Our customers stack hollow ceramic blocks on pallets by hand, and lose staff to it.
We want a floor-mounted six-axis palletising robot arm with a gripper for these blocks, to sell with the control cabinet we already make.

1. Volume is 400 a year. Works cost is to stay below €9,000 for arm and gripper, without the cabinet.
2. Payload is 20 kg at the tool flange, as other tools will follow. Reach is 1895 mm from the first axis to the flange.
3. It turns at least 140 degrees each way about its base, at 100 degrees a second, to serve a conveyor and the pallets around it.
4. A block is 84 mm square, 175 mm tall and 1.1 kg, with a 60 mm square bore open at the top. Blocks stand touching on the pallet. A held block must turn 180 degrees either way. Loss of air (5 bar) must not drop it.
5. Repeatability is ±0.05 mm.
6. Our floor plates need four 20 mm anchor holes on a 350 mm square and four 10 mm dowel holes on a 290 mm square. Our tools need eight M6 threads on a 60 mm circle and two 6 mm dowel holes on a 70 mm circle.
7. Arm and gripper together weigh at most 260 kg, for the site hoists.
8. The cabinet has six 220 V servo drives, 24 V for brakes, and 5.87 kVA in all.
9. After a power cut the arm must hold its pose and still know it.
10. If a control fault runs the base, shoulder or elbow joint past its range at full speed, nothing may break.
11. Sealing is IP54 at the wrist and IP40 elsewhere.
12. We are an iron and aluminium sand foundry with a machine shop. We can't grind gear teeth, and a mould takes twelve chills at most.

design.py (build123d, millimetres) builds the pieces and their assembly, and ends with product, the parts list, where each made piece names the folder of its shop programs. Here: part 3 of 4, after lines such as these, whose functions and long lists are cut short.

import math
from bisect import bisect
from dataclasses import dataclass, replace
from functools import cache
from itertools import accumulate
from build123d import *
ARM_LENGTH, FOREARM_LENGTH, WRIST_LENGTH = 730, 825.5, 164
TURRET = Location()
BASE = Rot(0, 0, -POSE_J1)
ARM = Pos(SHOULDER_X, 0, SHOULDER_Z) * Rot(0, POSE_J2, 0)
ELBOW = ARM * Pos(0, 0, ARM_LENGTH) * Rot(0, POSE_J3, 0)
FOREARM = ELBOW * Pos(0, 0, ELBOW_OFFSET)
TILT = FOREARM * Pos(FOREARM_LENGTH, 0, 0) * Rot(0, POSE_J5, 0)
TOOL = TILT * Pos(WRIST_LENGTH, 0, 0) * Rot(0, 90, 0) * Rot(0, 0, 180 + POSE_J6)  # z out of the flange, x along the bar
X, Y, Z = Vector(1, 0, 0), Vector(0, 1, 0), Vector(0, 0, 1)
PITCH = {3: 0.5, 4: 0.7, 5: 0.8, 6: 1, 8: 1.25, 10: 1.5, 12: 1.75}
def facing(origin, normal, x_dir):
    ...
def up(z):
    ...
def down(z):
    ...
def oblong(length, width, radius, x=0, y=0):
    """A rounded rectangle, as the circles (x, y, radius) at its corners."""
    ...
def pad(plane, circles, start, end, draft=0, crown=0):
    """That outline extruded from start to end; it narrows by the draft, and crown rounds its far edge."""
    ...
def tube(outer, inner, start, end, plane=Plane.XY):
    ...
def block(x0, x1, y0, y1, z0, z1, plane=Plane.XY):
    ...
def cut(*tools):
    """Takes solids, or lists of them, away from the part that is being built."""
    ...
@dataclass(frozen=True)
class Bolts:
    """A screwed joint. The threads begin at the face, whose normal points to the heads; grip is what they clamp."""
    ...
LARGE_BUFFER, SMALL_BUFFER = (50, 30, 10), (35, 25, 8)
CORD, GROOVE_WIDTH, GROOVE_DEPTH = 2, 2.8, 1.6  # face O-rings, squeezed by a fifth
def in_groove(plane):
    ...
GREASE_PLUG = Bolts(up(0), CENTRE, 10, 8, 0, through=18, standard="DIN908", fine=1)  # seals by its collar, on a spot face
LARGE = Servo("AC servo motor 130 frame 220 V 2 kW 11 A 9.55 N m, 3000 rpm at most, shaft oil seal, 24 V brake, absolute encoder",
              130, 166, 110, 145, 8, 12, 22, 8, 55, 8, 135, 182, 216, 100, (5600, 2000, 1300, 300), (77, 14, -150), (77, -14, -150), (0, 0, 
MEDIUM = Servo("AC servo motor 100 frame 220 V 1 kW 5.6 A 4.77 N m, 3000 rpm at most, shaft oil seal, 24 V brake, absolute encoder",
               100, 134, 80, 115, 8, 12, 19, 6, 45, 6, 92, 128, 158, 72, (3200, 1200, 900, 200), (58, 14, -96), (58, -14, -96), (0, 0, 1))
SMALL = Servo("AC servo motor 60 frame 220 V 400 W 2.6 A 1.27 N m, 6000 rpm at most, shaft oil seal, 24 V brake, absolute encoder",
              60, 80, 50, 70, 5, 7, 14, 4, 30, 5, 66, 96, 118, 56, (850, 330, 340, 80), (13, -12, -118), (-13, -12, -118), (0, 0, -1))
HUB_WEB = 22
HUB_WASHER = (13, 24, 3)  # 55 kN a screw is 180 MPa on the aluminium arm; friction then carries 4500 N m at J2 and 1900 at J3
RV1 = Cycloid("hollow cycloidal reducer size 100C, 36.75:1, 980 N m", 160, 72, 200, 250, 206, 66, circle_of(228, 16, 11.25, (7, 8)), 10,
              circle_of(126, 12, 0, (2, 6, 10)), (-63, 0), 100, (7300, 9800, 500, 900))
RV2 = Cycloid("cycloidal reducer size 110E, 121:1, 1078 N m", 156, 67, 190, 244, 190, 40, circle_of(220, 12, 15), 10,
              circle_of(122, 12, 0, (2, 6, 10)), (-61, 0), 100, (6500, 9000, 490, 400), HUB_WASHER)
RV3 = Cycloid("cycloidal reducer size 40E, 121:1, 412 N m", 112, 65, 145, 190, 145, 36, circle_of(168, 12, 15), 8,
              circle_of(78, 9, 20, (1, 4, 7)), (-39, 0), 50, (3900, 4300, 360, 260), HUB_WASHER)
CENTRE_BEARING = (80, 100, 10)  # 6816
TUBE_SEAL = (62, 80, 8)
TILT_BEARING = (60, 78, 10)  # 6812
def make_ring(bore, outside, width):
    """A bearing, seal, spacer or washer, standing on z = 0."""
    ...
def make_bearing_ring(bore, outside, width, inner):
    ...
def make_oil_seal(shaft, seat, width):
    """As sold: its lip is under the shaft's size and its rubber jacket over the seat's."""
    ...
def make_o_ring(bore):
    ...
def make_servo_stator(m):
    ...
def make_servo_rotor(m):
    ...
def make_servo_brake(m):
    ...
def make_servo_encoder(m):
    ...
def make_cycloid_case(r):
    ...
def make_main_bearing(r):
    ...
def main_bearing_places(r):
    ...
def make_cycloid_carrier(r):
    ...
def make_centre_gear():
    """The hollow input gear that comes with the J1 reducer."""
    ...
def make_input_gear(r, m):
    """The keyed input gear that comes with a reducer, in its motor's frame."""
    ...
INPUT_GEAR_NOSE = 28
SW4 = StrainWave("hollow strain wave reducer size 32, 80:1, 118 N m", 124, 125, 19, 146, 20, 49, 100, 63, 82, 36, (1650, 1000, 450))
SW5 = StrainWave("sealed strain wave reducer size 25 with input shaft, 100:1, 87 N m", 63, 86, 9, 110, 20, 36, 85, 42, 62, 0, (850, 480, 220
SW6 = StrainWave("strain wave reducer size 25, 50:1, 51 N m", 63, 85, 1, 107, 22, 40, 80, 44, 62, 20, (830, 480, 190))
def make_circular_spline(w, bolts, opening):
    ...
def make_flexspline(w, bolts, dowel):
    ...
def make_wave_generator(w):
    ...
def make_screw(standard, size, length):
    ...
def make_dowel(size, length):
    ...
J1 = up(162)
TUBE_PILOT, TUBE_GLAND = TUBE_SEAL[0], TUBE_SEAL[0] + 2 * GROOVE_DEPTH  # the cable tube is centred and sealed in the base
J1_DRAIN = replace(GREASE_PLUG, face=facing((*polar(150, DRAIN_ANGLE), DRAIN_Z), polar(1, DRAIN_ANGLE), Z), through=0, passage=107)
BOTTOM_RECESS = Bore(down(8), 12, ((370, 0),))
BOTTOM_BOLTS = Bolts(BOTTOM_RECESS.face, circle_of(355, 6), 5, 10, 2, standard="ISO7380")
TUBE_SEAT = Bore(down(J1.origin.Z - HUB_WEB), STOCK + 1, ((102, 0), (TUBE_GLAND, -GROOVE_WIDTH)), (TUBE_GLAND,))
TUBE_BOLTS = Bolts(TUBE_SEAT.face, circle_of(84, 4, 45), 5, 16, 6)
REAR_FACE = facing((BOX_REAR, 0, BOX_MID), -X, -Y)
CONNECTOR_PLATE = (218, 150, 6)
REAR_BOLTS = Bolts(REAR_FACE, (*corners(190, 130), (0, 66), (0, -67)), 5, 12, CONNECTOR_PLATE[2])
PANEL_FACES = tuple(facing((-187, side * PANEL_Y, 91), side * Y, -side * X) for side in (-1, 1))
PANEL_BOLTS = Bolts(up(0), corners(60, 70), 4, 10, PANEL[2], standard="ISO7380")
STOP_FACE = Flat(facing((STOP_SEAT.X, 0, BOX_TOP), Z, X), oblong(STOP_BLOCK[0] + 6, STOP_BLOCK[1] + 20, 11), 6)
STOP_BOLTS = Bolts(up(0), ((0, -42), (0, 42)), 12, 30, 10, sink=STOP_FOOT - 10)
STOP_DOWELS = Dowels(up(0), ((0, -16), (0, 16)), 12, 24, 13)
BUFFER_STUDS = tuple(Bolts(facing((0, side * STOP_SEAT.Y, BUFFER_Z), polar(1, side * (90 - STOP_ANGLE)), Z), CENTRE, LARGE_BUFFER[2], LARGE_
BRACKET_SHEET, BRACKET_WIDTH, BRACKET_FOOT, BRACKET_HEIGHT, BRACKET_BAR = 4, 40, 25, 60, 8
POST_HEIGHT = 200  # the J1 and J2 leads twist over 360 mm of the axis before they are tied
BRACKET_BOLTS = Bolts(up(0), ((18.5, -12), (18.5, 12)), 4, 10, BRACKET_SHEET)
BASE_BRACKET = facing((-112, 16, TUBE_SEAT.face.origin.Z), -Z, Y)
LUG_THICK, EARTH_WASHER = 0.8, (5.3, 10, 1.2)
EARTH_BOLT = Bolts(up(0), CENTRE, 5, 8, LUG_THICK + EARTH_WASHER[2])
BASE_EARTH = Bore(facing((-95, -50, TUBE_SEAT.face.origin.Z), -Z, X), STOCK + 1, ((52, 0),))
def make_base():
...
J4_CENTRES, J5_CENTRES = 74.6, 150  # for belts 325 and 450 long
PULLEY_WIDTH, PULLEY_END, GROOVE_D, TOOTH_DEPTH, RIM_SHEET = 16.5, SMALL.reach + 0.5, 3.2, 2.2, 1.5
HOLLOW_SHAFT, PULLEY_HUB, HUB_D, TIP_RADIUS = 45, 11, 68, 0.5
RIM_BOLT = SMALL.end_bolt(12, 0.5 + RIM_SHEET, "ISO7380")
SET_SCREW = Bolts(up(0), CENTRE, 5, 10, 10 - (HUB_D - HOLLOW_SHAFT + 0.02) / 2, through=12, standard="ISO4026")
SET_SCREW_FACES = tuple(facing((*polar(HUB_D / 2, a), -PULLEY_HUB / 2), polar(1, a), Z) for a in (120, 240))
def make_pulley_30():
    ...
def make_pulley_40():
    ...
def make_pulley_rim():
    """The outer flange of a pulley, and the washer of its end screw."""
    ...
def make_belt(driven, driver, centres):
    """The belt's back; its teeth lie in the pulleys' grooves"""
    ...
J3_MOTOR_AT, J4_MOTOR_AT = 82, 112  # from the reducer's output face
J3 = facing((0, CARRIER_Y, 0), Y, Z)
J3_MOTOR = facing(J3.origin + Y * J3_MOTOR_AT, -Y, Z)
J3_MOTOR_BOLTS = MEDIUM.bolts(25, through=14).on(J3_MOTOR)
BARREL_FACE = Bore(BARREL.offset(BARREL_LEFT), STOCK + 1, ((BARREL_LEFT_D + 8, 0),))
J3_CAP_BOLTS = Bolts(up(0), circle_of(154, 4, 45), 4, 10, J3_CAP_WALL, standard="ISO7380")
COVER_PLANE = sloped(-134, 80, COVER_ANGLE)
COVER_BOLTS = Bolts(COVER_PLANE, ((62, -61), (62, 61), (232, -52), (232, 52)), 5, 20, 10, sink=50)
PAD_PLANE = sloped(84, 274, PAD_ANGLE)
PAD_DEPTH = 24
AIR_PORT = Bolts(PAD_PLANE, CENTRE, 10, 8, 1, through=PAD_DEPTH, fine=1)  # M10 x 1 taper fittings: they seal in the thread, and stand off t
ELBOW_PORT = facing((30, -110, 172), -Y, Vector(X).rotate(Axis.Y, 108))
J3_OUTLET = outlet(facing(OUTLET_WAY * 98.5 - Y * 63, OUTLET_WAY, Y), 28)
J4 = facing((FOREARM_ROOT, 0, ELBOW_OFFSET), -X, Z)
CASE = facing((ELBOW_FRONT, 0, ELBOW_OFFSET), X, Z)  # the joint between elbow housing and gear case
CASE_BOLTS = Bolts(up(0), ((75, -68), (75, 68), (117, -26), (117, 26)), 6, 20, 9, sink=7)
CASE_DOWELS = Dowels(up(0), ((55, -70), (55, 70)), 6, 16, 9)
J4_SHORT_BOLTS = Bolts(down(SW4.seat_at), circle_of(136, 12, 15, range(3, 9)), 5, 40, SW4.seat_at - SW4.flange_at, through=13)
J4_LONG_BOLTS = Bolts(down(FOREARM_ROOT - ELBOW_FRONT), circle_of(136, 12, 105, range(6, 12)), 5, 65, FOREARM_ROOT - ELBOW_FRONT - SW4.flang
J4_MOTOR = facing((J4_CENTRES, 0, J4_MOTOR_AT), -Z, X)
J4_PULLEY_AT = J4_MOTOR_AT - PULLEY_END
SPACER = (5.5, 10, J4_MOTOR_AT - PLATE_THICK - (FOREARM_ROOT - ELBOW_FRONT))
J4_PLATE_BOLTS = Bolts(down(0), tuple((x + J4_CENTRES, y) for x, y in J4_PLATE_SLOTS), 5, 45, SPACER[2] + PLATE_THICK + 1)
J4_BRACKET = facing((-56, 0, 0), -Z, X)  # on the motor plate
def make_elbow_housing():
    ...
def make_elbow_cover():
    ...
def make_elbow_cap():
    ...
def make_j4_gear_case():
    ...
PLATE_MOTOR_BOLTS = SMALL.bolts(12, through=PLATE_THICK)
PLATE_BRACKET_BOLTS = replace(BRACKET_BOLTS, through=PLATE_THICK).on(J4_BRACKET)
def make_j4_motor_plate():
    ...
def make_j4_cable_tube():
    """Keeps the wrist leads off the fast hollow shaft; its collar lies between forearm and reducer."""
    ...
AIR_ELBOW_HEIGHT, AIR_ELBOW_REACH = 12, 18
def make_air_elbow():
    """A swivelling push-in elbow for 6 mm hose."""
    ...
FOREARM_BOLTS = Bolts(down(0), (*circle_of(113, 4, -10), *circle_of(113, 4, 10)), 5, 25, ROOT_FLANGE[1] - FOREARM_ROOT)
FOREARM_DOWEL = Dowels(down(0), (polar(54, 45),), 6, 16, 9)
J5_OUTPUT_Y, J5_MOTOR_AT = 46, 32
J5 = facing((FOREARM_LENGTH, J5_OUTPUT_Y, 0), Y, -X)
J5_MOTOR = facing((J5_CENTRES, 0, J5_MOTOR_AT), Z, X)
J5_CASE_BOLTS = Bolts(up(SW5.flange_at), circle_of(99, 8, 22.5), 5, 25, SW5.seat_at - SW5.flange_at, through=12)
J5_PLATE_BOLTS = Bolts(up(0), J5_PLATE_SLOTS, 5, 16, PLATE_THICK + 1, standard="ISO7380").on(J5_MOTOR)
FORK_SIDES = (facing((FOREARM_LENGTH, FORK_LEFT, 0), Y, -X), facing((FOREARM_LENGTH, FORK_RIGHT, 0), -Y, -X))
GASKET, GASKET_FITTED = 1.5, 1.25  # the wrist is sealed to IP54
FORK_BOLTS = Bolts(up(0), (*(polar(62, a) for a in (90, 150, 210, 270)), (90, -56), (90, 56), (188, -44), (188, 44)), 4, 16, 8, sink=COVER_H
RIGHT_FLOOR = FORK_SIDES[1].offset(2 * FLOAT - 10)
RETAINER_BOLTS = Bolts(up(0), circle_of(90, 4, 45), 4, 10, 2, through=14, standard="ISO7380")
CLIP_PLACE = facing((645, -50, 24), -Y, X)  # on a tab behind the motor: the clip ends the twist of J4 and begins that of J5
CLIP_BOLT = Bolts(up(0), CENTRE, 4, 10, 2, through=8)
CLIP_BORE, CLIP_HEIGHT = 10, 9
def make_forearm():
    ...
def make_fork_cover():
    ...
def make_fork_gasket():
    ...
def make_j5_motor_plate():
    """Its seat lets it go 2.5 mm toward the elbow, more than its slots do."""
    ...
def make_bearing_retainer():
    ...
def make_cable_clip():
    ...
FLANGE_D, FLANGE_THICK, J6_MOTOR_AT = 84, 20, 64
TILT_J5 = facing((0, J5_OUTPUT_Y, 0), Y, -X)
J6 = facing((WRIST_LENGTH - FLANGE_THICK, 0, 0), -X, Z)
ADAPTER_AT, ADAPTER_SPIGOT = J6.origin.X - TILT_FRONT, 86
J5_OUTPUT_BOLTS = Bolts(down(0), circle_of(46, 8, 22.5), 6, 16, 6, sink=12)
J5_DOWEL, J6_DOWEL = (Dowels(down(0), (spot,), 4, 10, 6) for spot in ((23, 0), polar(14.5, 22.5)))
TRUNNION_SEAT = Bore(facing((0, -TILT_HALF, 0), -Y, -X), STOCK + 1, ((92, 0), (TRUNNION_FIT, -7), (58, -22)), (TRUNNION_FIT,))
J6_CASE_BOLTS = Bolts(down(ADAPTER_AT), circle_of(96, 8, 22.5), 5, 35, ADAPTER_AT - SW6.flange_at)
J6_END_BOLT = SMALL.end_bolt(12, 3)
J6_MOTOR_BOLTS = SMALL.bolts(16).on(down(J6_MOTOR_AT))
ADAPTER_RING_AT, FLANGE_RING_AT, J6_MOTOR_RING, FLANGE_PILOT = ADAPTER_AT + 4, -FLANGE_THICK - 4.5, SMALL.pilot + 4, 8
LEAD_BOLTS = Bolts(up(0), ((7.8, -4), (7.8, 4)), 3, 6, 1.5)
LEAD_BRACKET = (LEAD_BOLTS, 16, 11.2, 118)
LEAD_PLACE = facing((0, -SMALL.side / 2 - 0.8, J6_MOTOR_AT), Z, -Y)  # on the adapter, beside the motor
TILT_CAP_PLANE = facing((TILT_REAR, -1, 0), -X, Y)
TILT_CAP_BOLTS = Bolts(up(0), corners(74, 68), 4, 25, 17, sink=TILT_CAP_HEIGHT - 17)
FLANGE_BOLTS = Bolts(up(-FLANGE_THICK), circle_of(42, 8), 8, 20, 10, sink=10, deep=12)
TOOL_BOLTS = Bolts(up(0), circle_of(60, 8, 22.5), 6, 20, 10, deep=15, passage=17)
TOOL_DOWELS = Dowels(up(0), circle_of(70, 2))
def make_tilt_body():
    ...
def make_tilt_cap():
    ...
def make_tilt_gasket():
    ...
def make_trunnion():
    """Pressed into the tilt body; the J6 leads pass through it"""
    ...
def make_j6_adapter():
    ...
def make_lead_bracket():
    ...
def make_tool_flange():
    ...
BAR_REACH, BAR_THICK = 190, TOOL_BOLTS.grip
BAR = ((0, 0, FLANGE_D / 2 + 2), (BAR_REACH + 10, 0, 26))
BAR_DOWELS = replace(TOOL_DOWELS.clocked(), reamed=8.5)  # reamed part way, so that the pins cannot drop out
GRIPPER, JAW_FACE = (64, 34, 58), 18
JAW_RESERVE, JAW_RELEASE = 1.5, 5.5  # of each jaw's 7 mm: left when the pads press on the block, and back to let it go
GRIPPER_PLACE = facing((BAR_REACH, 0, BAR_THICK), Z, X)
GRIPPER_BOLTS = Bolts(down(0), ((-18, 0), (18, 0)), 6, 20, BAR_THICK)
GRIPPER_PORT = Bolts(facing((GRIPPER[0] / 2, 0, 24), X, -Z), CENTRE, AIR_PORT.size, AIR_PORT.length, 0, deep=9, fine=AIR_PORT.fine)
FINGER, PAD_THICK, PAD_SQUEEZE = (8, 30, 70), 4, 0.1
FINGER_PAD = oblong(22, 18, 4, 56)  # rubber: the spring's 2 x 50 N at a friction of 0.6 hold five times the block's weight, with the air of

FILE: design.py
FINGER_BOLTS = Bolts(facing((JAW_FACE, 0, GRIPPER[2] + 2), X, Z), ((7, 0), (19, 0)), 4, 12, 4, sink=FINGER[0] - 4, through=10)
BLOCK, BLOCK_AT = (84, 2 * (JAW_FACE + FINGER[0] + PAD_THICK - PAD_SQUEEZE), 175), 104


def make_gripper_bar():
    with BuildPart() as bar:
        add(pad(Plane.XY, BAR, 0, BAR_THICK))
        cut(BAR_DOWELS.holes(), TOOL_BOLTS.cleared(), GRIPPER_BOLTS.on(GRIPPER_PLACE).cleared())
    return bar.part


def make_gripper_body():
    length, width, high = GRIPPER
    with BuildPart() as case:
        add(pad(Plane.XY, oblong(length, width, 3), 0, high))
        for side in (0, 180):  # a guide for each jaw
            cut(Rot(0, 0, side) * block(8 - JAW_RELEASE, 28 + JAW_RESERVE, -9.05, 9.05, high - 9.05, high - 2.95))
            cut(Rot(0, 0, side) * block(8 - JAW_RELEASE, 28 + JAW_RESERVE, -6.05, 6.05, high - 3, high))
        cut(GRIPPER_BOLTS.tapped(), GRIPPER_PORT.tapped())
    return case.part


def make_gripper_jaw():
    high = GRIPPER[2]
    with BuildPart() as jaw:
        add([block(8, 28, -9, 9, high - 9, high - 3), block(8, JAW_FACE, -6, 6, high - 3, high + 27)])
        cut(FINGER_BOLTS.tapped())
    return jaw.part


def make_finger():
    """Lies on its jaw's face, z = 0, and spreads inside the block's bore."""
    thick, width, length = FINGER
    with BuildPart() as finger:
        add(pad(Plane.XY, FINGER_OUTLINE, 0, thick))
        cut(replace(FINGER_BOLTS, face=up(0)).cleared())
    return finger.part


FINGER_OUTLINE = ((3, 3 - FINGER[1] / 2, 3), (FINGER[2] - 8, -3, 8), (FINGER[2] - 8, 3, 8), (3, FINGER[1] / 2 - 3, 3))


@cache
def make_finger_pad():
    with BuildPart() as rubber:
        add(pad(Plane.XY, FINGER_PAD, 0, PAD_THICK))
    return rubber.part


STRAP_EYE = 5.5  # from the strap's inside to the middle of the hose
STRAP_SIZES = ((90, (0, 0, 1)), (SW6.flange - 0.5, (0, -1, 0.5)))  # what each is drawn to, and the way of its eye


def make_hose_strap(d, along):
    eye = facing((d / 2 + STRAP_EYE, 0, 0), along, X)
    with BuildPart() as strap:
        add([tube(d + 4, d, -5, 5), tube(10, 0, -4, 4, eye)])
        cut(tube(6, 0, -4, 4, eye))
    return strap.part


def make_block():
    with BuildPart() as brick:
        with BuildSketch():
            RectangleRounded(BLOCK[0], BLOCK[0], 5)
            RectangleRounded(BLOCK[1], BLOCK[1], 14, mode=Mode.SUBTRACT)
        extrude(amount=BLOCK[2])
    return brick.part


# ---------------------------------------------------------------- where the drives and fittings lie
def at(frame, *planes):
    for plane in planes:
        frame = frame * (plane.location if isinstance(plane, Plane) else plane)
    return frame


def point(frame, *xyz):
    return [round(v, 3) for v in (frame * Pos(*xyz)).position]


def way(frame, *xyz):
    return [round(v, 6) for v in ((frame * Pos(*xyz)).position - frame.position).normalized()]


R1, R2, R3, R4, R5, R6 = at(TURRET, J1), at(TURRET, J2), at(ELBOW, J3), at(ELBOW, J4), at(FOREARM, J5), at(TILT, J6)  # reducers
C1, C2, C3, C5, C6 = at(BASE, J1), at(ARM, ARM_J2), at(ARM, ARM_J3), at(TILT, TILT_J5), at(TOOL, down(-FLANGE_THICK))  # their carriers and outputs
M1, M2, M3, M4, M5, M6 = at(TURRET, J1_MOTOR), at(TURRET, J2_MOTOR), at(ELBOW, J3_MOTOR), at(R4, J4_MOTOR), at(R5, J5_MOTOR), at(R6, down(J6_MOTOR_AT))  # motors
REAR, STOP = at(BASE, REAR_FACE), at(BASE, STOP_FACE.face)
CELL_PANEL, BOARD_PANEL = PANELS = [at(BASE, f) for f in PANEL_FACES]
SOCKETS = [at(REAR, p) for p in SOCKET_PLACES]
CELLS = [at(CELL_PANEL, facing((side * (CELL_D + 0.1) / 2, -CELL_LENGTH / 2, -CELL_D / 2), Y, X)) for side in (-1, 1)]
BRACKETS, POST, LEAD = [at(BASE, BASE_BRACKET), at(M4, J4_BRACKET)], at(TURRET, TURRET_BRACKET), at(R6, LEAD_PLACE)
PORTS = [at(TURRET, TURRET_PORT), at(ELBOW, ELBOW_PORT)]
BENDS = [at(p, up(PORT_THICK), Rot(0, 0, swivel)) for p, swivel in zip(PORTS, (0, 14))]
ARM_CLAMP = at(ARM, HOLDER_FACE.face)
J1_BUFFERS, J3_BUFFERS = [at(STOP, stud.face) for stud in BUFFER_STUDS], [at(ARM, stud.face) for stud in J3_STUDS]
J2_BUFFERS = [at(frame, stud.face) for frame, stud in zip((ARM, TURRET), J2_STUDS)]
COVERS, CAP = [at(FOREARM, p, up(GASKET_FITTED)) for p in FORK_SIDES], at(TILT, TILT_CAP_PLANE, up(GASKET_FITTED))
SET_SCREWS = [at(R4, up(J4_PULLEY_AT), face) for face in SET_SCREW_FACES]
EARTHS = [at(REAR, PLATE_EARTH), at(BASE, BASE_EARTH.face)]
STRAPS = [at(FOREARM, facing((500, 0, 0), X, Y + Z)), at(TILT, facing((112, 0, 0), X, Z))]
HAND = at(TOOL, GRIPPER_PLACE)
JAWS = [HAND, HAND * Rot(0, 0, 180)]
AIR_ELBOWS = [at(port, up(AIR_PORT.grip)) for port in (at(ELBOW, PAD_PLANE, facing((0, 0, -PAD_DEPTH), -Z, -X)), at(ELBOW, PAD_PLANE), at(HAND, GRIPPER_PORT.face))]

# Each set of screws: the body that carries it, the frames it is used in, and the joint.
# Cap screws are class 12.9. The screws of the hood and of the two ABS caps go in dry, as thread locker cracks ABS.
# All others but earth screws and plugs are set with thread locker, which also seals the threads that open
SCREWS = {
    "J1 carrier screw": ("base", [C1], RV1.carrier_bolts),
    "Cable tube screw": ("base", [BASE], TUBE_BOLTS),
    "Base bracket screw": ("base", BRACKETS[:1], BRACKET_BOLTS),
    "Bottom plate screw": ("base", [BASE], BOTTOM_BOLTS),
    "Connector plate screw": ("base", [BASE], REAR_BOLTS),
    "Socket screw": ("base", SOCKETS, SOCKET_BOLTS),
    "Earth screw": ("base", EARTHS, EARTH_BOLT),
    "Cell panel screw": ("base", [CELL_PANEL], PANEL_BOLTS),
    "Board panel screw": ("base", [BOARD_PANEL], PANEL_BOLTS),
    "Cell clamp screw": ("base", [CELL_PANEL], CLAMP_BOLTS),
    "Board screw": ("base", [BOARD_PANEL], BOARD_BOLTS),
    "Stop block screw": ("base", [STOP], STOP_BOLTS),
    "J1 case screw": ("turret", [R1], RV1.case_bolts),
    "J1 wheel screw": ("J1 centre gear", [R1], WHEEL_BOLTS),
    "J1 pinion screw": ("J1 rotor", [M1], LARGE.end_bolt(20, PINION_END - LARGE.reach + PINION_WASHER[2])),
    "J1 motor screw": ("turret", [TURRET], J1_MOTOR_BOLTS),
    "J1 filler plug": ("turret", [at(TURRET, J1_FILLER)], GREASE_PLUG),
    "J1 drain plug": ("base", [BASE], J1_DRAIN),
    "J1 vent plug": ("turret", [TURRET], DECK_PLUGS),
    "Turret bracket screw": ("turret", [POST], BRACKET_BOLTS),

    "J2 grease plug": ("turret", [TURRET], WEB_PLUGS),
    "J2 case screw": ("turret", [R2], RV2.case_bolts),
    "J2 motor screw": ("turret", [TURRET], J2_MOTOR_BOLTS),
    "J2 gear screw": ("J2 rotor", [M2], LARGE.end_bolt(45, INPUT_GEAR_NOSE)),
    "J2 outlet plug": ("turret", [TURRET], J2_OUTLET),
    "Turret port screw": ("turret", PORTS[:1], PORT_BOLTS),
    "Hood screw": ("turret", [TURRET], HOOD_BOLTS),
    "Shoulder cap screw": ("turret", [at(TURRET, HEAD_FACE.face)], CAP_BOLTS),
    "J2 carrier screw": ("upper arm", [C2], RV2.carrier_bolts),
    "J3 carrier screw": ("upper arm", [C3], RV3.carrier_bolts),
    "Hub grease plug": ("upper arm", [at(ARM, p) for p in HUB_PLUGS], GREASE_PLUG),
    "Holder screw": ("upper arm", [ARM_CLAMP], HOLDER_BOLTS),
    "J3 case screw": ("elbow", [R3], RV3.case_bolts),
    "J3 motor screw": ("elbow", [ELBOW], J3_MOTOR_BOLTS),
    "J3 gear screw": ("J3 rotor", [M3], MEDIUM.end_bolt(40, INPUT_GEAR_NOSE)),
    "J3 outlet plug": ("elbow", [ELBOW], J3_OUTLET),
    "Elbow port screw": ("elbow", PORTS[1:], PORT_BOLTS),
    "Elbow cover screw": ("elbow", [ELBOW], COVER_BOLTS),
    "Elbow cap screw": ("elbow", [at(ELBOW, BARREL_FACE.face)], J3_CAP_BOLTS),
    "Gear case screw": ("elbow", [at(ELBOW, CASE)], CASE_BOLTS),
    "J4 reducer screw": ("elbow", [R4], J4_SHORT_BOLTS),
    "J4 through screw": ("elbow", [R4], J4_LONG_BOLTS),
    "J4 motor screw": ("elbow", [M4], PLATE_MOTOR_BOLTS),
    "J4 plate screw": ("elbow", [at(ELBOW, CASE)], J4_PLATE_BOLTS),
    "Elbow bracket screw": ("elbow", [M4], PLATE_BRACKET_BOLTS),
    "J4 set screw": ("J4 input", SET_SCREWS, SET_SCREW),
    "J4 pulley screw": ("J4 rotor", [M4], RIM_BOLT),
    "Forearm screw": ("forearm", [R4], FOREARM_BOLTS),
    "J5 reducer screw": ("forearm", [R5], J5_CASE_BOLTS),
    "J5 motor screw": ("forearm", [M5], PLATE_MOTOR_BOLTS),
    "J5 plate screw": ("forearm", [R5], J5_PLATE_BOLTS),
    "J5 pulley screw": ("J5 rotor", [M5], RIM_BOLT),
    "J5 input screw": ("J5 input", [at(R5, up(J5_MOTOR_AT))], RIM_BOLT),
    "Retainer screw": ("forearm", [at(FOREARM, RIGHT_FLOOR)], RETAINER_BOLTS),
    "Clip screw": ("forearm", [at(FOREARM, CLIP_PLACE)], CLIP_BOLT),
    "Left cover screw": ("forearm", COVERS[:1], FORK_BOLTS),
    "Right cover screw": ("forearm", COVERS[1:], FORK_BOLTS),
    "J5 output screw": ("tilt", [C5], J5_OUTPUT_BOLTS),
    "J6 motor screw": ("tilt", [R6], J6_MOTOR_BOLTS),
    "Lead bracket screw": ("tilt", [LEAD], LEAD_BOLTS),
    "J6 reducer screw": ("tilt", [R6], J6_CASE_BOLTS),
    "J6 cam screw": ("J6 rotor", [M6], J6_END_BOLT),
    "Tilt cap screw": ("tilt", [CAP], TILT_CAP_BOLTS),
    "Flange screw": ("tool", [TOOL], FLANGE_BOLTS),
    "Tool screw": ("tool", [TOOL], TOOL_BOLTS),
    "Gripper screw": ("tool", [HAND], GRIPPER_BOLTS),
    "Outer finger screw": ("outer jaw", JAWS[:1], FINGER_BOLTS),
    "Inner finger screw": ("inner jaw", JAWS[1:], FINGER_BOLTS),
}


def screws(name):
    _, frames, bolts = SCREWS[name]
    return [frame * place * make_screw(bolts.standard, bolts.size, bolts.length) for frame in frames for place in bolts.places(bolts.head_at)]


def pins(frame, dowels):
    return [frame * place * make_dowel(dowels.size, dowels.length) for place in dowels.places(-dowels.length / 2)]


def each(name, count, first=1):
    return [f"{name}-{first + k}" for k in range(count)]


def screw_names(name):
    _, frames, bolts = SCREWS[name]
    return each(name, len(frames) * len(bolts.spots))


def put(copies, frame=None, side=(0, 0, 1), travel=60):
    """A step of the assembly: the copies come from that side of the frame."""
    step = {"put": [copies] if isinstance(copies, str) else copies}
    return step if frame is None else {**step, "from": way(frame, *side), "travel": travel}


def screwed(name, travel=5):
    _, frames, bolts = SCREWS[name]
    return put(screw_names(name), at(frames[0], bolts.face), travel=bolts.length + bolts.sink + travel)


def screwed_in_pockets(name):
    """Screws that are laid into their pockets from the side, and then run in."""
    _, (frame,), bolts = SCREWS[name]
    moved = lambda by, *side: [by * v for v in way(at(frame, bolts.face), *side)]
    return [{"put": [copy], "path": [moved(bolts.length + 25, 0, 0, 1), moved(100, *spot, 0)]} for copy, spot in zip(screw_names(name), bolts.spots)]


def built(name, steps, frame, side=(0, 0, 1), travel=60):
    """A group that is built on the bench and then put in."""
    return {"group": name, "steps": steps}, put("@" + name, frame, side, travel)


def motor(size, copy, parts=("stator", "rotor", "brake", "encoder")):
    return [f"{size} motor {part}-{copy}" for part in parts]


BELOW = (0, 0, -1)
MOTOR_CASE = ("stator", "brake", "encoder")

# ---------------------------------------------------------------- wiring
# The cabinet holds the breaker, drives, fused brake relays, gripper valve and the two-channel stop circuit, which cuts the drives and drops the brakes.
# Rails: U, V, W of each axis, 220 V from its drive (J1 and J2 11 A, J3 5.6 A, J4 to J6 2.6 A), and PE: power socket to each motor's power plug.
#        Brakes, 24 V from a relay each (0.9, 0.8 and 0.3 A): power socket to the same plugs.
#        Encoders, 5 V 0.15 A and an RS-485 pair from each drive: a screened cable each from signal socket to encoder board, and on to the encoder.
#        The screens are bonded to the base by the board's four screws.
#        Back-up, 3.6 V 0.6 mA from either cell through its diode on the encoder board.
#        Earth: from the power socket's leading contacts to base and connector plate, and by a splice in the base and one in the elbow to each motor,
#        whose bare flange earths its link; 0.06 ohm to the tilt body. In the upper arm the wires are insulated twice, by the conduit.
#        Air, 5 bar from the valve, to let the block go: base union, inside the harness to the elbow, then outside to the gripper.
# The wrist has a harness of its own, which unplugs under the elbow cover. Ties and clip are closed with their joints at zero.
# Braid keeps the wires from chafing; it is wide enough for each to twist by itself.
MOTOR_WIRING = (  # frame, type, copy with the sockets, plugs, phase wire, earth wire, amps, brake amps, encoder cable's diameter
    (M1, LARGE, "Large motor brake-1", "M17 6", "M12 8", "2.5 mm2 flex", "2.5 mm2 flex", 11, 0.9, 4),
    (M2, LARGE, "Large motor brake-2", "M17 6", "M12 8", "2.5 mm2 flex", "2.5 mm2 flex", 11, 0.9, 4),
    (M3, MEDIUM, "Medium motor brake-1", "M12 power 6", "M12 8", "1 mm2 flex", "1 mm2 flex", 5.6, 0.8, 4),
    *((m, SMALL, f"Small motor encoder-{k}", "Micro-Fit 2x3", "Micro-Fit 2x4", "AWG22 flex", "AWG20 flex", 2.6, 0.3, 3.2) for k, m in enumerate((M4, M5, M6), 1)))
ENCODER_CORES = (("5V", "red"), ("GND", "black"), ("SDP", "blue"), ("SDN", "violet"), ("VBAT", "orange"), ("GND", "brown"), ("SCREEN", "grey"))
SIGNAL_CORES = (*ENCODER_CORES[:4], ENCODER_CORES[-1])
EARTH_WIRE = "2.5 mm2 flex green-yellow"


def encoder_net(name, axis):
    return f"{name}_{axis}" if name in ("5V", "SDP", "SDN") else name


def motor_ends(axis):
    frame, m, copy, power_plug, signal_plug = MOTOR_WIRING[axis - 1][:5]
    return {f"{name}{axis}": {"on": copy, "by": plug, "at": point(frame, *mouth), "out": way(frame, *m.out), "row": way(frame, 1, 0, 0),
                              "fitted_in_place": axis in (3, 4), "keyed": "labelled with its axis"}
            for name, plug, mouth in (("motor", power_plug, m.power), ("encoder", signal_plug, m.signal))}


def motor_wires(axis, source, first, earth):
    """Phases and brake from five pins of the source, and the earth wire."""
    phase, earth_wire, amps, brake_amps = MOTOR_WIRING[axis - 1][5:9]
    cores = ((f"U{axis}", 1, f"{phase} brown", amps), (f"V{axis}", 2, f"{phase} black", amps), (f"W{axis}", 3, f"{phase} grey", amps),
             (f"BRAKE{axis}", 5, "AWG22 flex red", brake_amps), (f"BRAKE{axis}_0V", 6, "AWG22 flex blue", brake_amps))
    return [*([net, f"{source}.{first + k}", f"motor{axis}.{pin}", wire, load] for k, (net, pin, wire, load) in enumerate(cores)),
            ["PE", earth, f"motor{axis}.4", f"{earth_wire} green-yellow"]]


def screened(axis, cores, d, source, first, target, first_there=1):
    return {"kind": f"{len(cores)}x0.08 screened robot cable, twisted pairs", "d": d, "from": source, "to": target,
            "cores": [[encoder_net(net, axis), str(first + k), str(first_there + k), colour, 0.15 if k < 2 else 0.01] for k, (net, colour) in enumerate(cores)]}


def encoder_cable(axis, source, first, target=None, first_there=1):
    return screened(axis, ENCODER_CORES, MOTOR_WIRING[axis - 1][-1], source, first, target or f"encoder{axis}", first_there)


def socket_end(copy, frame, count, earth=False):
    back = -CONNECTOR_PLATE[2] - SOCKET_BACK
    pins = {str(k + 1): point(frame, PIN_PITCH * (k // 4 - 3.5), PIN_PITCH * (k % 4 - 1.5), back) for k in range(count)}
    pins |= {name: point(frame, side * EARTH_CONTACT_AT, 0, back) for name, side in (("PE1", 1), ("PE2", -1)) if earth}
    return {"on": copy, "by": "ferrule", "at": point(frame, 0, 0, back), "out": way(frame, *BELOW), "pins": pins}


def wrist_plugs(other, side):
    """One half of each of the two plug pairs in the elbow."""
    return {name: {"by": plug, "mates": f"{other}.{name}", "body": "elbow", "at": point(ELBOW, 50, y, 106), "out": way(ELBOW, side, 0, 0), "row": way(ELBOW, 0, 0, 1),
                   "fitted_in_place": other == "Wrist"} for name, plug, y in (("wrist power", "Micro-Fit 2x6", -7), ("wrist signal", "Micro-Fit 2x7", 7))}


def hose_end(copy):
    frame = AIR_ELBOWS[copy - 1]
    return {"on": f"Air elbow-{copy}", "by": "fitting", "at": point(frame, AIR_ELBOW_REACH, 0, AIR_ELBOW_HEIGHT), "out": way(frame, 1, 0, 0)}


def hold(kind, copy, frame, place, along):
    return {kind: copy, "at": point(frame, *place), "along": way(frame, *along)}


def led(frame, *places):
    return [point(frame, *p) for p in places]


def sleeved(*via):
    return {"via": list(via), "cover": "braid"}


def arm_harness():
    ends = {"power": socket_end("Power socket-1", SOCKETS[0], 30, earth=True), "air out": hose_end(1), **wrist_plugs("Wrist", -1),
            "air in": {"on": "Air union-1", "by": "fitting", "at": point(at(REAR, AIR_INLET), 0, 0, -UNION_LENGTH), "out": way(REAR, *BELOW)},
            "earth": {"on": "Earth screw-1", "by": "ring M5", "at": point(EARTHS[0], 0, 0, 0), "out": way(REAR, 0, -1, 0), "row": way(REAR, *BELOW)},
            "frame": {"on": "Earth screw-2", "by": "ring M5", "at": point(EARTHS[1], 0, 0, 0), "out": way(BASE, -1, 0, 0), "row": way(BASE, *BELOW)},
            "base splice": {"by": "splice", "at": point(BASE, -150, -62, 50), "along": way(BASE, 1, 0, 0)},
            "elbow splice": {"by": "splice", "body": "elbow", "at": point(ELBOW, -20, 10, 160), "along": way(ELBOW, -1, 1, 0)},
            "board1": {"board": "Encoder board-1", "ref": "J1"}, "board2": {"board": "Encoder board-1", "ref": "J2"}}
    wires = [["PE", a, b, EARTH_WIRE] for a, b in (("power.PE1", "frame.1"), ("power.PE2", "base splice.1"), ("base splice.1", "earth.1"), ("base splice.1", "elbow splice.1"))]
    cables = [{"kind": "PU hose 6x4", "d": 6, "from": "air in", "to": "air out"}]
    for n in range(1, 7):
        to_motor, header = motor_wires(n, "power", 5 * n - 4, "base splice.1" if n < 3 else "elbow splice.1"), (f"board{1 + (n > 3)}", 8 * ((n - 1) % 3) + 1)
        if n < 5:
            ends |= motor_ends(n)
            wires += to_motor
            cables.append(encoder_cable(n, *header))
        else:
            wires += [[net, source, f"wrist power.{6 * (n - 5) + k}", *wire] for k, (net, source, _, *wire) in enumerate(to_motor, 1)]
            cables.append(encoder_cable(n, *header, "wrist signal", 7 * (n - 5) + 1))
    mouths = [p * BEND_END for p in BENDS]
    holds = {
        "base": hold("tie", "Tie bracket-1", BRACKETS[0], (-11, -12, BRACKET_HEIGHT - BRACKET_BAR / 2), (0, 1, 0)),
        "turret": hold("tie", "Tie post-1", POST, (-8, 0, POST_HEIGHT - 22), (0, 0, 1)),
        "turret port": hold("by", "Conduit bend-1", mouths[0], (0, 0, BEND_SOCKET / 2), (0, 0, 1)),
        "shoulder": hold("by", "Conduit holder-1", ARM_CLAMP, (0, 0, HOLDER_AXIS), (1, 0, 0)),
        "elbow port": hold("by", "Conduit bend-2", mouths[1], (0, 0, BEND_SOCKET / 2), BELOW),
        "fan": {"at": point(PORTS[1], 0, 0, -30), "along": way(PORTS[1], *BELOW)},
    }
    bend = ((0, 0, -20), (0, 0, 25), (7, 0, 49))
    conduit = lambda *via: {"via": list(via), "cover": "white conduit 23"}
    runs = [
        sleeved("power", 190, *led(BASE, (-200, -48, 66), (-180, -25, 44), (-162, 2, 66)), "base"),
        ["air in", 190, *led(BASE, (-195, 15, 38), (-170, 35, 42), (-158, 18, 72)), "base"],
        ["earth", 190, *led(BASE, (-225, 0, 85), (-195, 0, 120), (-165, 3, 105)), "base"], ["board1", 140, "base"], ["board2", 140, "base"],
        ["frame", 135, *led(BASE, (-150, -42, 118), (-166, -12, 96)), "base"],
        ["base splice", 140, *led(BASE, (-175, -55, 70), (-165, -15, 85)), "base"],
        sleeved("base", 478, *led(BASE, (-50, 2, 95)), *led(TURRET, (-7, 10, 160), (-5, 13, 275), (-7, 22, 400)), "turret"),
        sleeved("turret", 320, *led(TURRET, (5, 12, 505), (22, 0, 460), (20, -5, 380), (-12, -12, 340)), "motor1"),
        ["turret", 320, *led(TURRET, (-8, 0, 510), (-8, -28, 460), (-10, -35, 385), (-28, -8, 350)), "encoder1"],
        sleeved("turret", 215, *led(TURRET, (15, 5, 505), (50, -15, 490), (88, 20, 480)), "motor2"),
        ["turret", 210, *led(TURRET, (15, 15, 515), (55, 0, 512), (88, 30, 508)), "encoder2"],
        sleeved("base", 586, *led(BASE, (-35, 0, 84)), *led(TURRET, (7, -7, 160), (4, -6, 275), (-14, -42, 330)), *led(PORTS[0], *bend), "turret port"),
        conduit("turret port", 600, *led(TURRET, (35, -222, 242), (100, -228, 216), (160, -222, 262), (182, -208, 360), (172, -188, 480)), "shoulder"),
        conduit("shoulder", 788, *led(ARM, (-5, -154, 380), (0, -170, 600), (0, -192, ARM_LENGTH), (28, -200, ARM_LENGTH + 65)), "elbow port"),
        ["elbow port", 120, *led(PORTS[1], *bend[:0:-1]), "fan"],
        ["fan", 165, *led(ELBOW, (5, -45, 135), (-14, -32, 85)), "motor3"],
        ["fan", 165, *led(ELBOW, (22, -42, 140), (14, -28, 85)), "encoder3"],
        ["fan", 115, *led(ELBOW, (16, -20, 186)), "motor4"],
        ["fan", 120, *led(ELBOW, (12, -20, 164)), "encoder4"],
        ["fan", 195, *led(ELBOW, (8, -35, 190), (-12, -5, 225), (20, 0, 248)), "air out"],
        ["fan", 115, "elbow splice"],
        ["fan", 175, *led(ELBOW, (10, -40, 155), (0, -15, 118)), "wrist power"],
        ["fan", 195, *led(ELBOW, (8, -32, 158), (-6, 0, 122)), "wrist signal"],
    ]
    return {"name": "Arm", "after": "Conduit holder-1", "ends": ends, "holds": holds, "runs": runs, "wires": wires, "cables": cables}


def wrist_harness():
    holds = {"elbow": hold("tie", "Tie bracket-2", BRACKETS[1], (-5.5, 0, 42), BELOW),
             "fork": hold("by", "Cable clip-1", at(FOREARM, CLIP_PLACE), (0, -12, CLIP_HEIGHT), (1, 0, 0)),
             "tilt": hold("tie", "Lead bracket-1", LEAD, (5.3, 0, LEAD_BRACKET[3] - 17), (0, 0, 1))}
    runs = [
        ["wrist power", 72, "elbow"], ["wrist signal", 72, "elbow"],
        sleeved("elbow", 540, *led(FOREARM, (190, 0, 3), (285, 0, 0), (520, -8, 0), (590, -38, 8)), "fork"),
        ["fork", 110, *led(FOREARM, (672, -70, 8), (672, -85, -6)), "motor5"],
        ["fork", 160, *led(FOREARM, (675, -72, 16), (690, -88, 0)), "encoder5"],
        sleeved("fork", 262, *led(FOREARM, (700, -78, 14), (790, -86, -6), (826, -74, -16)), *led(TILT, (14, -47, 0)), "tilt"),
        ["tilt", 106, *led(TILT, (-56, -28, 6), (-68, -8, 12)), "motor6"],
        ["tilt", 110, *led(TILT, (-56, -29, -4), (-71, -8, -10)), "encoder6"],
    ]
    return {"name": "Wrist", "after": "Cable clip-1", "ends": {**wrist_plugs("Arm", 1), **motor_ends(5), **motor_ends(6)}, "holds": holds, "runs": runs,
            "wires": [wire for k in (0, 1) for wire in motor_wires(5 + k, "wrist power", 6 * k + 1, f"wrist power.{6 * k + 6}")],
            "cables": [encoder_cable(5 + k, "wrist signal", 7 * k + 1) for k in (0, 1)]}


HARNESSES = [
    arm_harness(),
    wrist_harness(),
    {"name": "Signal", "after": "Conduit holder-1", "runs": [["socket", 170, *led(BASE, (-195, 25, 70), (-170, 20, 90), (-182, 45, 100)), "board"]],
     "ends": {"socket": socket_end("Signal socket-1", SOCKETS[1], 30), "board": {"board": "Encoder board-1", "ref": "J3"}},
     "cables": [screened(n, SIGNAL_CORES, 2.8, "socket", 5 * n - 4, "board", 5 * n - 4) for n in range(1, 7)]},
    *({"name": f"Cell {k}", "after": "Conduit holder-1", "runs": [["cell", 235, "board"]],
       "ends": {"cell": {"on": f"Encoder cell-{k}", "by": "lead", "at": point(cell, 0, 0, 0), "out": way(cell, *BELOW), "row": way(cell, 1, 0, 0), "pitch": 3},
                "board": {"board": "Encoder board-1", "ref": f"J{3 + k}", "keyed": "labelled; the two cells may be swapped"}},
       "wires": [[f"CELL{k}", "cell.1", "board.1", "AWG26 flex red", 0.001], ["GND", "cell.2", "board.2", "AWG26 flex black", 0.001]]} for k, cell in enumerate(CELLS, 1)),
    {"name": "Gripper air", "ends": {"elbow": hose_end(2), "gripper": hose_end(3)},
     "holds": {name: hold("by", copy, frame, (d / 2 + STRAP_EYE, 0, 0), along)
               for name, copy, frame, (d, along) in zip(("tube", "wrist"), ("Forearm strap-1", "Wrist strap-1"), STRAPS, STRAP_SIZES)},
     "runs": [["elbow", 700, *led(ELBOW, (215, 0, 245), (300, 70, 190), (330, 170, 150), (400, 110, 140)), "tube"],
              ["tube", 620, *led(FOREARM, (620, 30, 75), (800, 0, 115), (915, -20, 50)), "wrist"],
              ["wrist", 620, *led(TILT, (120, 130, 80), (60, 150, 190), (60, 0, 230)), "gripper"]],
     "cables": [{"kind": "white PU hose 6x4", "d": 6, "from": "elbow", "to": "gripper"}]},
]

if __name__ == "__main__":
    side_panel, tie_bracket, conduit_flange, conduit_bend, pulley_rim = make_side_panel(), make_tie_bracket(), make_conduit_flange(), make_conduit_bend(), make_pulley_rim()
    base_socket, air_elbow, gripper_jaw, finger = make_base_socket(), make_air_elbow(), make_gripper_jaw(), make_finger()
    centre_bearing, tilt_bearing = at(R1, up(GEAR_ROOM)), at(FOREARM, RIGHT_FLOOR, down(0))
    gear_case, j5_input = at(ELBOW, CASE), at(R5, up(J5_MOTOR_AT))
    belt_at = PULLEY_END - (PULLEY_WIDTH + BELT_WIDTH) / 2
    assembly = Compound(children=[
        BASE * make_base(),  # Base-1
        at(BASE, BOTTOM_RECESS.face) * make_bottom_plate(),  # Bottom plate-1
        REAR * make_connector_plate(),  # Connector plate-1
        SOCKETS[0] * base_socket,  # Power socket-1
        SOCKETS[1] * base_socket,  # Signal socket-1
        at(REAR, AIR_INLET) * make_air_union(),  # Air union-1
        at(REAR, AIR_INLET, down(-CONNECTOR_PLATE[2])) * make_union_nut(),  # Union nut-1
        *[at(p, up(LUG_THICK)) * make_ring(*EARTH_WASHER) for p in EARTHS],  # Earth washer
        *[p * side_panel for p in PANELS],  # Side panel
        at(BOARD_PANEL, down(-BOARD_LIFT)) * make_encoder_board(),  # Encoder board-1
        *[BOARD_PANEL * p * make_ring(3.2, 6, BOARD_LIFT) for p in BOARD_BOLTS.places()],  # Board spacer
        *[p * make_cell() for p in CELLS],  # Encoder cell
        at(CELL_PANEL, down(0)) * make_cell_clamp(),  # Cell clamp-1
        at(CELL_PANEL, up(-CLAMP_HEIGHT)) * make_cell_pad(),  # Cell pad-1
        *[p * tie_bracket for p in BRACKETS],  # Tie bracket
        POST * make_tie_post(),  # Tie post-1
        STOP * make_stop_block(),  # Stop block-1
        *pins(STOP, STOP_DOWELS),  # Stop dowel
        *[p * make_buffer(*LARGE_BUFFER) for p in J1_BUFFERS],  # J1 buffer
        at(BASE, TUBE_SEAT.face, down(0)) * make_j1_cable_tube(),  # J1 cable tube-1
        at(BASE, TUBE_SEAT.face, up(-GROOVE_WIDTH / 2)) * make_o_ring(TUBE_PILOT),  # Tube O-ring-1
        *[at(BASE, TUBE_SEAT.face, end) * make_edge_bush() for end in (up(TUBE_BOLTS.grip), down(-J1_TUBE_LENGTH))],  # Edge bush
        C1 * make_cycloid_carrier(RV1),  # J1 reducer carrier-1
        R1 * make_cycloid_case(RV1),  # J1 reducer case-1
        *[R1 * p * make_main_bearing(RV1) for p in main_bearing_places(RV1)],  # J1 main bearing
        R1 * make_centre_gear(),  # J1 input gear-1
        R1 * in_groove(up(RV1.seat_at)) * make_o_ring(RV1.spigot + 2),  # J1 case O-ring-1
        C1 * in_groove(down(0)) * make_o_ring(RV1.o_ring),  # J1 carrier O-ring-1
        at(R1, WHEEL_BOLTS.face) * make_j1_wheel(),  # J1 wheel-1
        R1 * make_bearing_spacer(),  # Bearing spacer-1
        centre_bearing * make_bearing_ring(*CENTRE_BEARING, True),  # Centre bearing inner ring-1
        centre_bearing * make_bearing_ring(*CENTRE_BEARING, False),  # Centre bearing outer ring-1
        at(centre_bearing, up(12)) * make_oil_seal(*TUBE_SEAL),  # Tube oil seal-1
        TURRET * make_turret(),  # Turret-1
        *[m * make_servo_stator(LARGE) for m in (M1, M2)],  # Large motor stator
        *[m * make_servo_rotor(LARGE) for m in (M1, M2)],  # Large motor rotor
        *[m * make_servo_brake(LARGE) for m in (M1, M2)],  # Large motor brake
        *[m * make_servo_encoder(LARGE) for m in (M1, M2)],  # Large motor encoder
        *[m * in_groove(down(0)) * make_o_ring(LARGE.pilot) for m in (M1, M2)],  # Large motor O-ring
        M1 * make_j1_pinion(),  # J1 pinion-1
        at(M1, up(PINION_END)) * make_ring(*PINION_WASHER),  # Pinion washer-1
        TURRET * make_motor_hood(),  # Motor hood-1
        at(TURRET, HEAD_FACE.face) * make_shoulder_cap(),  # Shoulder cap-1
        *[p * conduit_flange for p in PORTS],  # Conduit flange
        *[p * conduit_bend for p in BENDS],  # Conduit bend
        *[p * make_buffer(*LARGE_BUFFER) for p in J2_BUFFERS],  # J2 buffer
        *[p * make_buffer(*SMALL_BUFFER) for p in J3_BUFFERS],  # J3 buffer
        *[C2 * p * make_ring(*HUB_WASHER) for p in RV2.carrier_bolts.places(HUB_WEB)],  # J2 carrier washer
        *[C3 * p * make_ring(*HUB_WASHER) for p in RV3.carrier_bolts.places(HUB_WEB)],  # J3 carrier washer
        C2 * make_cycloid_carrier(RV2),  # J2 reducer carrier-1
        R2 * make_cycloid_case(RV2),  # J2 reducer case-1
        *[R2 * p * make_main_bearing(RV2) for p in main_bearing_places(RV2)],  # J2 main bearing
        M2 * make_input_gear(RV2, LARGE),  # J2 input gear-1
        R2 * in_groove(up(RV2.seat_at)) * make_o_ring(RV2.spigot + 2),  # J2 case O-ring-1
        C2 * in_groove(down(0)) * make_o_ring(RV2.o_ring),  # J2 carrier O-ring-1
        ARM * make_upper_arm(),  # Upper arm-1
        ARM_CLAMP * make_conduit_holder(),  # Conduit holder-1
        *[*pins(C1, RV1.dowel), *pins(C2, RV2.dowel), *pins(C3, RV3.dowel)],  # Carrier dowel
        C3 * make_cycloid_carrier(RV3),  # J3 reducer carrier-1
        R3 * make_cycloid_case(RV3),  # J3 reducer case-1
        *[R3 * p * make_main_bearing(RV3) for p in main_bearing_places(RV3)],  # J3 main bearing
        M3 * make_input_gear(RV3, MEDIUM),  # J3 input gear-1
        R3 * in_groove(up(RV3.seat_at)) * make_o_ring(RV3.spigot + 2),  # J3 case O-ring-1
        C3 * in_groove(down(0)) * make_o_ring(RV3.o_ring),  # J3 carrier O-ring-1
        ELBOW * make_elbow_housing(),  # Elbow housing-1
        at(ELBOW, COVER_PLANE) * make_elbow_cover(),  # Elbow cover-1
        at(ELBOW, BARREL_FACE.face) * make_elbow_cap(),  # Elbow cap-1
        *[p * air_elbow for p in AIR_ELBOWS],  # Air elbow
        M3 * make_servo_stator(MEDIUM),  # Medium motor stator-1
        M3 * make_servo_rotor(MEDIUM),  # Medium motor rotor-1
        M3 * make_servo_brake(MEDIUM),  # Medium motor brake-1
        M3 * make_servo_encoder(MEDIUM),  # Medium motor encoder-1
        M3 * in_groove(down(0)) * make_o_ring(MEDIUM.pilot),  # Medium motor O-ring-1
        gear_case * make_j4_gear_case(),  # J4 gear case-1
        *[*pins(gear_case, CASE_DOWELS), *pins(R4, FOREARM_DOWEL), *pins(TOOL, TOOL_DOWELS)],  # Dowel
        R4 * make_circular_spline(SW4, (J4_SHORT_BOLTS, J4_LONG_BOLTS), HOLLOW_SHAFT + 5.06),  # J4 circular spline-1
        R4 * make_flexspline(SW4, FOREARM_BOLTS, FOREARM_DOWEL),  # J4 flexspline-1
        R4 * make_wave_generator(SW4),  # J4 wave generator-1
        *[m * make_servo_stator(SMALL) for m in (M4, M5, M6)],  # Small motor stator
        *[m * make_servo_rotor(SMALL) for m in (M4, M5, M6)],  # Small motor rotor
        *[m * make_servo_brake(SMALL) for m in (M4, M5, M6)],  # Small motor brake
        *[m * make_servo_encoder(SMALL) for m in (M4, M5, M6)],  # Small motor encoder
        M4 * make_j4_motor_plate(),  # J4 motor plate-1
        *[gear_case * p * make_ring(*SPACER) for p in J4_PLATE_BOLTS.places()],  # Plate spacer
        *[f * p * make_ring(5.3, 10, 1) for f, b in ((gear_case, J4_PLATE_BOLTS), (R5, J5_PLATE_BOLTS)) for p in b.places(b.grip - 1)],  # Plate washer
        at(R4, up(J4_PULLEY_AT)) * make_pulley_40(),  # Pulley 40T-1
        *[p * make_pulley_30() for p in (M4, j5_input, M5)],  # Pulley 30T
        *[at(p, up(PULLEY_END)) * pulley_rim for p in (M4, j5_input, M5)],  # Pulley rim
        at(R4, down(J4_MOTOR_AT - belt_at)) * make_belt(LARGE_TEETH, SMALL_TEETH, J4_CENTRES),  # J4 belt-1
        at(j5_input, up(belt_at)) * make_belt(SMALL_TEETH, SMALL_TEETH, J5_CENTRES),  # J5 belt-1
        R4 * make_j4_cable_tube(),  # J4 cable tube-1
        FOREARM * make_forearm(),  # Forearm-1
        *[at(FOREARM, p) * make_fork_gasket() for p in FORK_SIDES],  # Fork gasket
        *[p * make_fork_cover() for p in COVERS],  # Fork cover

        R5 * make_circular_spline(SW5, (J5_CASE_BOLTS,), 26),  # J5 circular spline-1
        C5 * make_flexspline(SW5, J5_OUTPUT_BOLTS, J5_DOWEL),  # J5 flexspline-1
        R5 * make_wave_generator(SW5),  # J5 wave generator-1
        M5 * make_j5_motor_plate(),  # J5 motor plate-1
        tilt_bearing * make_bearing_ring(*TILT_BEARING, True),  # Tilt bearing inner ring-1
        tilt_bearing * make_bearing_ring(*TILT_BEARING, False),  # Tilt bearing outer ring-1
        at(FOREARM, RIGHT_FLOOR) * make_bearing_retainer(),  # Bearing retainer-1
        at(FOREARM, CLIP_PLACE) * make_cable_clip(),  # Cable clip-1
        LEAD * make_lead_bracket(),  # Lead bracket-1
        *[*pins(C5, J5_DOWEL), *pins(C6, J6_DOWEL)],  # Wrist dowel
        TILT * make_tilt_body(),  # Tilt body-1
        at(TILT, TILT_CAP_PLANE) * make_tilt_gasket(),  # Tilt gasket-1
        CAP * make_tilt_cap(),  # Tilt cap-1
        at(TILT, TRUNNION_SEAT.face) * make_trunnion(),  # Trunnion-1
        R6 * make_j6_adapter(),  # J6 adapter-1
        at(R6, up(ADAPTER_RING_AT)) * make_o_ring(ADAPTER_SPIGOT - 2 * CORD),  # Adapter O-ring-1
        R6 * in_groove(up(J6_MOTOR_AT)) * make_o_ring(J6_MOTOR_RING),  # Small motor O-ring-1
        R6 * in_groove(down(SW6.seat_at)) * make_o_ring(SW6.spigot),  # J6 case O-ring-1
        at(TOOL, up(FLANGE_RING_AT)) * make_o_ring(SW6.bore - 2 * CORD),  # Flange O-ring-1
        R6 * make_circular_spline(SW6, (J6_CASE_BOLTS,), 26.06),  # J6 circular spline-1
        C6 * make_flexspline(SW6, replace(FLANGE_BOLTS, face=down(0)), J6_DOWEL),  # J6 flexspline-1
        R6 * make_wave_generator(SW6),  # J6 wave generator-1
        TOOL * make_tool_flange(),  # Tool flange-1
        TOOL * make_gripper_bar(),  # Gripper bar-1
        HAND * make_gripper_body(),  # Gripper body-1
        *[p * gripper_jaw for p in JAWS],  # Gripper jaw
        *[at(p, FINGER_BOLTS.face) * finger for p in JAWS],  # Finger
        *[at(p, FINGER_BOLTS.face, up(FINGER[0])) * make_finger_pad() for p in JAWS],  # Finger pad
        STRAPS[0] * make_hose_strap(*STRAP_SIZES[0]),  # Forearm strap-1
        STRAPS[1] * make_hose_strap(*STRAP_SIZES[1]),  # Wrist strap-1
        at(HAND, up(BLOCK_AT)) * make_block(),  # Hollow block-1
        *screws("J1 carrier screw"),  # J1 carrier screw
        *screws("Cable tube screw"),  # Cable tube screw
        *screws("Base bracket screw"),  # Base bracket screw
        *screws("Bottom plate screw"),  # Bottom plate screw
        *screws("Connector plate screw"),  # Connector plate screw
        *screws("Socket screw"),  # Socket screw
        *screws("Earth screw"),  # Earth screw
        *screws("Cell panel screw"),  # Cell panel screw
        *screws("Board panel screw"),  # Board panel screw
        *screws("Cell clamp screw"),  # Cell clamp screw
        *screws("Board screw"),  # Board screw
        *screws("Stop block screw"),  # Stop block screw
        *screws("J1 case screw"),  # J1 case screw
        *screws("J1 wheel screw"),  # J1 wheel screw
        *screws("J1 pinion screw"),  # J1 pinion screw
        *screws("J1 motor screw"),  # J1 motor screw
        *screws("J1 filler plug"),  # J1 filler plug
        *screws("J1 drain plug"),  # J1 drain plug
        *screws("J1 vent plug"),  # J1 vent plug
        *screws("Turret bracket screw"),  # Turret bracket screw
        *screws("J2 grease plug"),  # J2 grease plug
        *screws("J2 case screw"),  # J2 case screw
        *screws("J2 motor screw"),  # J2 motor screw
        *screws("J2 gear screw"),  # J2 gear screw
        *screws("J2 outlet plug"),  # J2 outlet plug
        *screws("Turret port screw"),  # Turret port screw
        *screws("Hood screw"),  # Hood screw
        *screws("Shoulder cap screw"),  # Shoulder cap screw
        *screws("J2 carrier screw"),  # J2 carrier screw
        *screws("J3 carrier screw"),  # J3 carrier screw
        *screws("Hub grease plug"),  # Hub grease plug
        *screws("Holder screw"),  # Holder screw
        *screws("J3 case screw"),  # J3 case screw
        *screws("J3 motor screw"),  # J3 motor screw
        *screws("J3 gear screw"),  # J3 gear screw
        *screws("J3 outlet plug"),  # J3 outlet plug
        *screws("Elbow port screw"),  # Elbow port screw
        *screws("Elbow cover screw"),  # Elbow cover screw
        *screws("Elbow cap screw"),  # Elbow cap screw
        *screws("Gear case screw"),  # Gear case screw
        *screws("J4 reducer screw"),  # J4 reducer screw
        *screws("J4 through screw"),  # J4 through screw
        *screws("J4 motor screw"),  # J4 motor screw
        *screws("J4 plate screw"),  # J4 plate screw
        *screws("Elbow bracket screw"),  # Elbow bracket screw
        *screws("J4 set screw"),  # J4 set screw
        *screws("J4 pulley screw"),  # J4 pulley screw
        *screws("Forearm screw"),  # Forearm screw
        *screws("J5 reducer screw"),  # J5 reducer screw
        *screws("J5 motor screw"),  # J5 motor screw
        *screws("J5 plate screw"),  # J5 plate screw
        *screws("J5 pulley screw"),  # J5 pulley screw
        *screws("J5 input screw"),  # J5 input screw
        *screws("Retainer screw"),  # Retainer screw
        *screws("Clip screw"),  # Clip screw
        *screws("Left cover screw"),  # Left cover screw
        *screws("Right cover screw"),  # Right cover screw
        *screws("J5 output screw"),  # J5 output screw
        *screws("J6 motor screw"),  # J6 motor screw
        *screws("Lead bracket screw"),  # Lead bracket screw
        *screws("J6 reducer screw"),  # J6 reducer screw
        *screws("J6 cam screw"),  # J6 cam screw
        *screws("Tilt cap screw"),  # Tilt cap screw
        *screws("Flange screw"),  # Flange screw
        *screws("Tool screw"),  # Tool screw
        *screws("Gripper screw"),  # Gripper screw
        *screws("Outer finger screw"),  # Outer finger screw
        *screws("Inner finger screw"),  # Inner finger screw
    ])

    RED, BLACK, ALLOY = "#b3231c paint", "#17171a paint", "aluminium A356"  # the foundry delivers it in the T6 temper
    made = {
        "Base": ("cast iron", BLACK), "Bottom plate": ("steel DC01", BLACK), "Connector plate": ("mild steel S235", BLACK), "Side panel": ("mild steel S235", BLACK),
        "Encoder board": ("FR4", "green plastic"), "Cell clamp": ("stainless steel 304", "stainless steel"), "Tie bracket": ("structural steel S355", "zinc steel"),
        "Tie post": ("structural steel S355", "zinc steel"), "Lead bracket": ("stainless steel 304", "stainless steel"),
        "Stop block": ("steel C45", "blackened steel"), "J1 cable tube": ("steel C45", "blackened steel"),
        "J1 wheel": ("alloy steel 42CrMo4", "steel"), "J1 pinion": ("case-hardening steel 16MnCr5", "steel"),
        "Turret": ("ductile iron", RED), "Motor hood": ("ABS", "#1d1d1f plastic"), "Shoulder cap": ("ABS", "#1d1d1f plastic"),
        "Conduit flange": ("aluminium 6061-T6", BLACK), "Upper arm": (ALLOY, RED), "Elbow housing": (ALLOY, RED), "Elbow cover": (ALLOY, BLACK),
        "Elbow cap": ("ABS", "#b3231c plastic"), "J4 gear case": (ALLOY, RED), "J4 motor plate": ("mild steel S235", "zinc steel"),
        "J4 cable tube": ("acetal (POM)", "white plastic"), "Pulley 40T": ("aluminium 6061-T6", "aluminium"),
        "Pulley rim": ("steel DC01", "zinc steel"), "Forearm": (ALLOY, RED), "Fork cover": (ALLOY, BLACK),
        "J5 motor plate": ("mild steel S235", "zinc steel"), "Bearing retainer": ("steel DC01", "zinc steel"), "Tilt body": (ALLOY, RED), "Tilt cap": (ALLOY, RED),
        "Trunnion": ("alloy steel 42CrMo4", "steel"), "J6 adapter": ("aluminium 6061-T6", RED), "Tool flange": ("steel C45", "blackened steel"),
        "Gripper bar": ("aluminium 6061-T6", "aluminium"), "Finger": ("aluminium 6061-T6", BLACK), "Bearing spacer": ("steel C45", "steel"),
        **dict.fromkeys(("Finger pad", "Fork gasket", "Tilt gasket"), ("rubber NBR", "black rubber")),
    }
    pieces = {name: {"folder": name.lower().replace(" ", "_"), "material": material, "finish": finish} for name, (material, finish) in made.items()}

    def buy(name, sold_as, material="steel", finish="steel", grams=None, threads=None):
        pieces[name] = {"bought": sold_as, "material": material, "finish": finish, **({"grams": grams} if grams else {}), **({"threads": threads} if threads else {})}

    def stud(size, length, pitch=None):
        return [{"male": True, "d": size, "pitch": pitch or PITCH[size], "from": [0, 0, 0], "to": [0, 0, -length]}]

    for name, (_, _, b) in SCREWS.items():
        if b.standard == "DIN908":
            buy(name, f"screw plug DIN 908 M{b.size} x {b.pitch} with captive seal", finish="zinc steel", grams=7, threads=stud(b.size, b.length, b.pitch))
        elif b.standard == "DIN906":
            buy(name, f"taper screw plug DIN 906 M{b.size} x {b.pitch}, coated with thread sealant", finish="zinc steel", grams=4, threads=stud(b.size, b.length, b.pitch))
        else:
            pieces[name] = {"bought": f"{b.standard} M{b.size}x{b.length}"}
    for size, m in (("Large", LARGE), ("Medium", MEDIUM), ("Small", SMALL)):
        for part, grams, finish in zip(("stator", "rotor", "brake", "encoder"), m.grams, ("#26262a paint", "steel", "#3c3c40 paint", "black plastic")):
            buy(f"{size} motor {part}", m.name, "steel", finish, grams, m.end_bolt(0, 0).threads() if part == "rotor" else None)
        buy(f"{size} motor O-ring", f"ORING {J6_MOTOR_RING if m is SMALL else m.pilot}x{CORD}", "rubber NBR", "black rubber")
    for axis, r in (("J1", RV1), ("J2", RV2), ("J3", RV3)):
        buy(f"{axis} reducer case", r.name, finish=RED if r is RV3 else "steel", grams=r.grams[0])
        buy(f"{axis} reducer carrier", r.name, grams=r.grams[1], threads=r.carrier_bolts.threads())
        buy(f"{axis} main bearing", r.name, grams=r.grams[2])
        buy(f"{axis} input gear", r.name, grams=r.grams[3], threads=WHEEL_BOLTS.threads() if r is RV1 else None)
        buy(f"{axis} case O-ring", f"ORING {r.spigot + 2}x{CORD}", "rubber NBR", "black rubber")
        buy(f"{axis} carrier O-ring", f"ORING {r.o_ring}x{CORD}", "rubber NBR", "black rubber")
    for axis, w, b in (("J4", SW4, FOREARM_BOLTS), ("J5", SW5, J5_OUTPUT_BOLTS), ("J6", SW6, replace(FLANGE_BOLTS, face=down(0)))):
        buy(f"{axis} circular spline", w.name, grams=w.grams[0])
        buy(f"{axis} flexspline", w.name, grams=w.grams[1], threads=b.threads())
        buy(f"{axis} wave generator", w.name, grams=w.grams[2], threads=RIM_BOLT.on(up(J5_MOTOR_AT)).threads() if w is SW5 else None)
    for ring in ("inner", "outer"):
        buy(f"Centre bearing {ring} ring", "ball bearing 6816, 80 x 100 x 10", grams=75)
        buy(f"Tilt bearing {ring} ring", "sealed ball bearing 6812-2RS, 60 x 78 x 10", grams=52)
    for name, bore in (("Tube", TUBE_PILOT), ("Adapter", ADAPTER_SPIGOT - 2 * CORD), ("J6 case", SW6.spigot), ("Flange", SW6.bore - 2 * CORD)):
        buy(f"{name} O-ring", f"ORING {bore}x{CORD}", "rubber NBR", "black rubber")
    buy("Tube oil seal", "rotary shaft seal 62 x 80 x 8", "rubber NBR", "black rubber", 28)
    buy("Power socket", "heavy-duty bulkhead inlet 16 B with two levers, 40 crimp pins and leading earth, 500 V 16 A", "aluminium", "grey paint", 330)
    buy("Signal socket", "heavy-duty bulkhead inlet 16 B with two levers, screened, 40 gilt crimp pins, coded", "aluminium", "grey paint", 330)
    buy("Air union", "push-in bulkhead union for 6 mm hose", "brass", "chrome", 24, stud(UNION_THREAD, UNION_LENGTH, 1))
    buy("Union nut", "bulkhead nut M14 x 1", "brass", "chrome", 4, [{"male": False, "d": UNION_THREAD, "pitch": 1, "from": [0, 0, 0], "to": [0, 0, 4]}])
    buy("Air elbow", "swivelling push-in elbow for 6 mm hose, taper thread coated with sealant", "brass", "chrome", 16, stud(AIR_PORT.size, AIR_PORT.length, AIR_PORT.pitch))
    buy("Encoder cell", "lithium cell ER14505 3.6 V 2.4 Ah, sleeved, with leads", finish="#5b3c9a plastic", grams=19)
    buy("Cell pad", "self-adhesive foam pad 25 x 40 x 5", "foam", "black rubber", 1)
    buy("Earth washer", "serrated lock washer DIN 6798 A 5.3", finish="zinc steel", grams=0.3)
    buy("Board spacer", "brass spacer 3.2 x 6 x 5", "brass", "brass", 0.9)
    buy("Plate spacer", "steel spacer 5.5 x 10 x 25", finish="zinc steel", grams=11)
    for axis, (d, height, size), grams in (("J1", LARGE_BUFFER, 115), ("J2", LARGE_BUFFER, 115), ("J3", SMALL_BUFFER, 30)):
        buy(f"{axis} buffer", f"stop buffer {d} x {height}, urethane 90 Shore A on a steel plate with M{size} stud", "TPU", "#8f1d17 plastic", grams, stud(size, size))
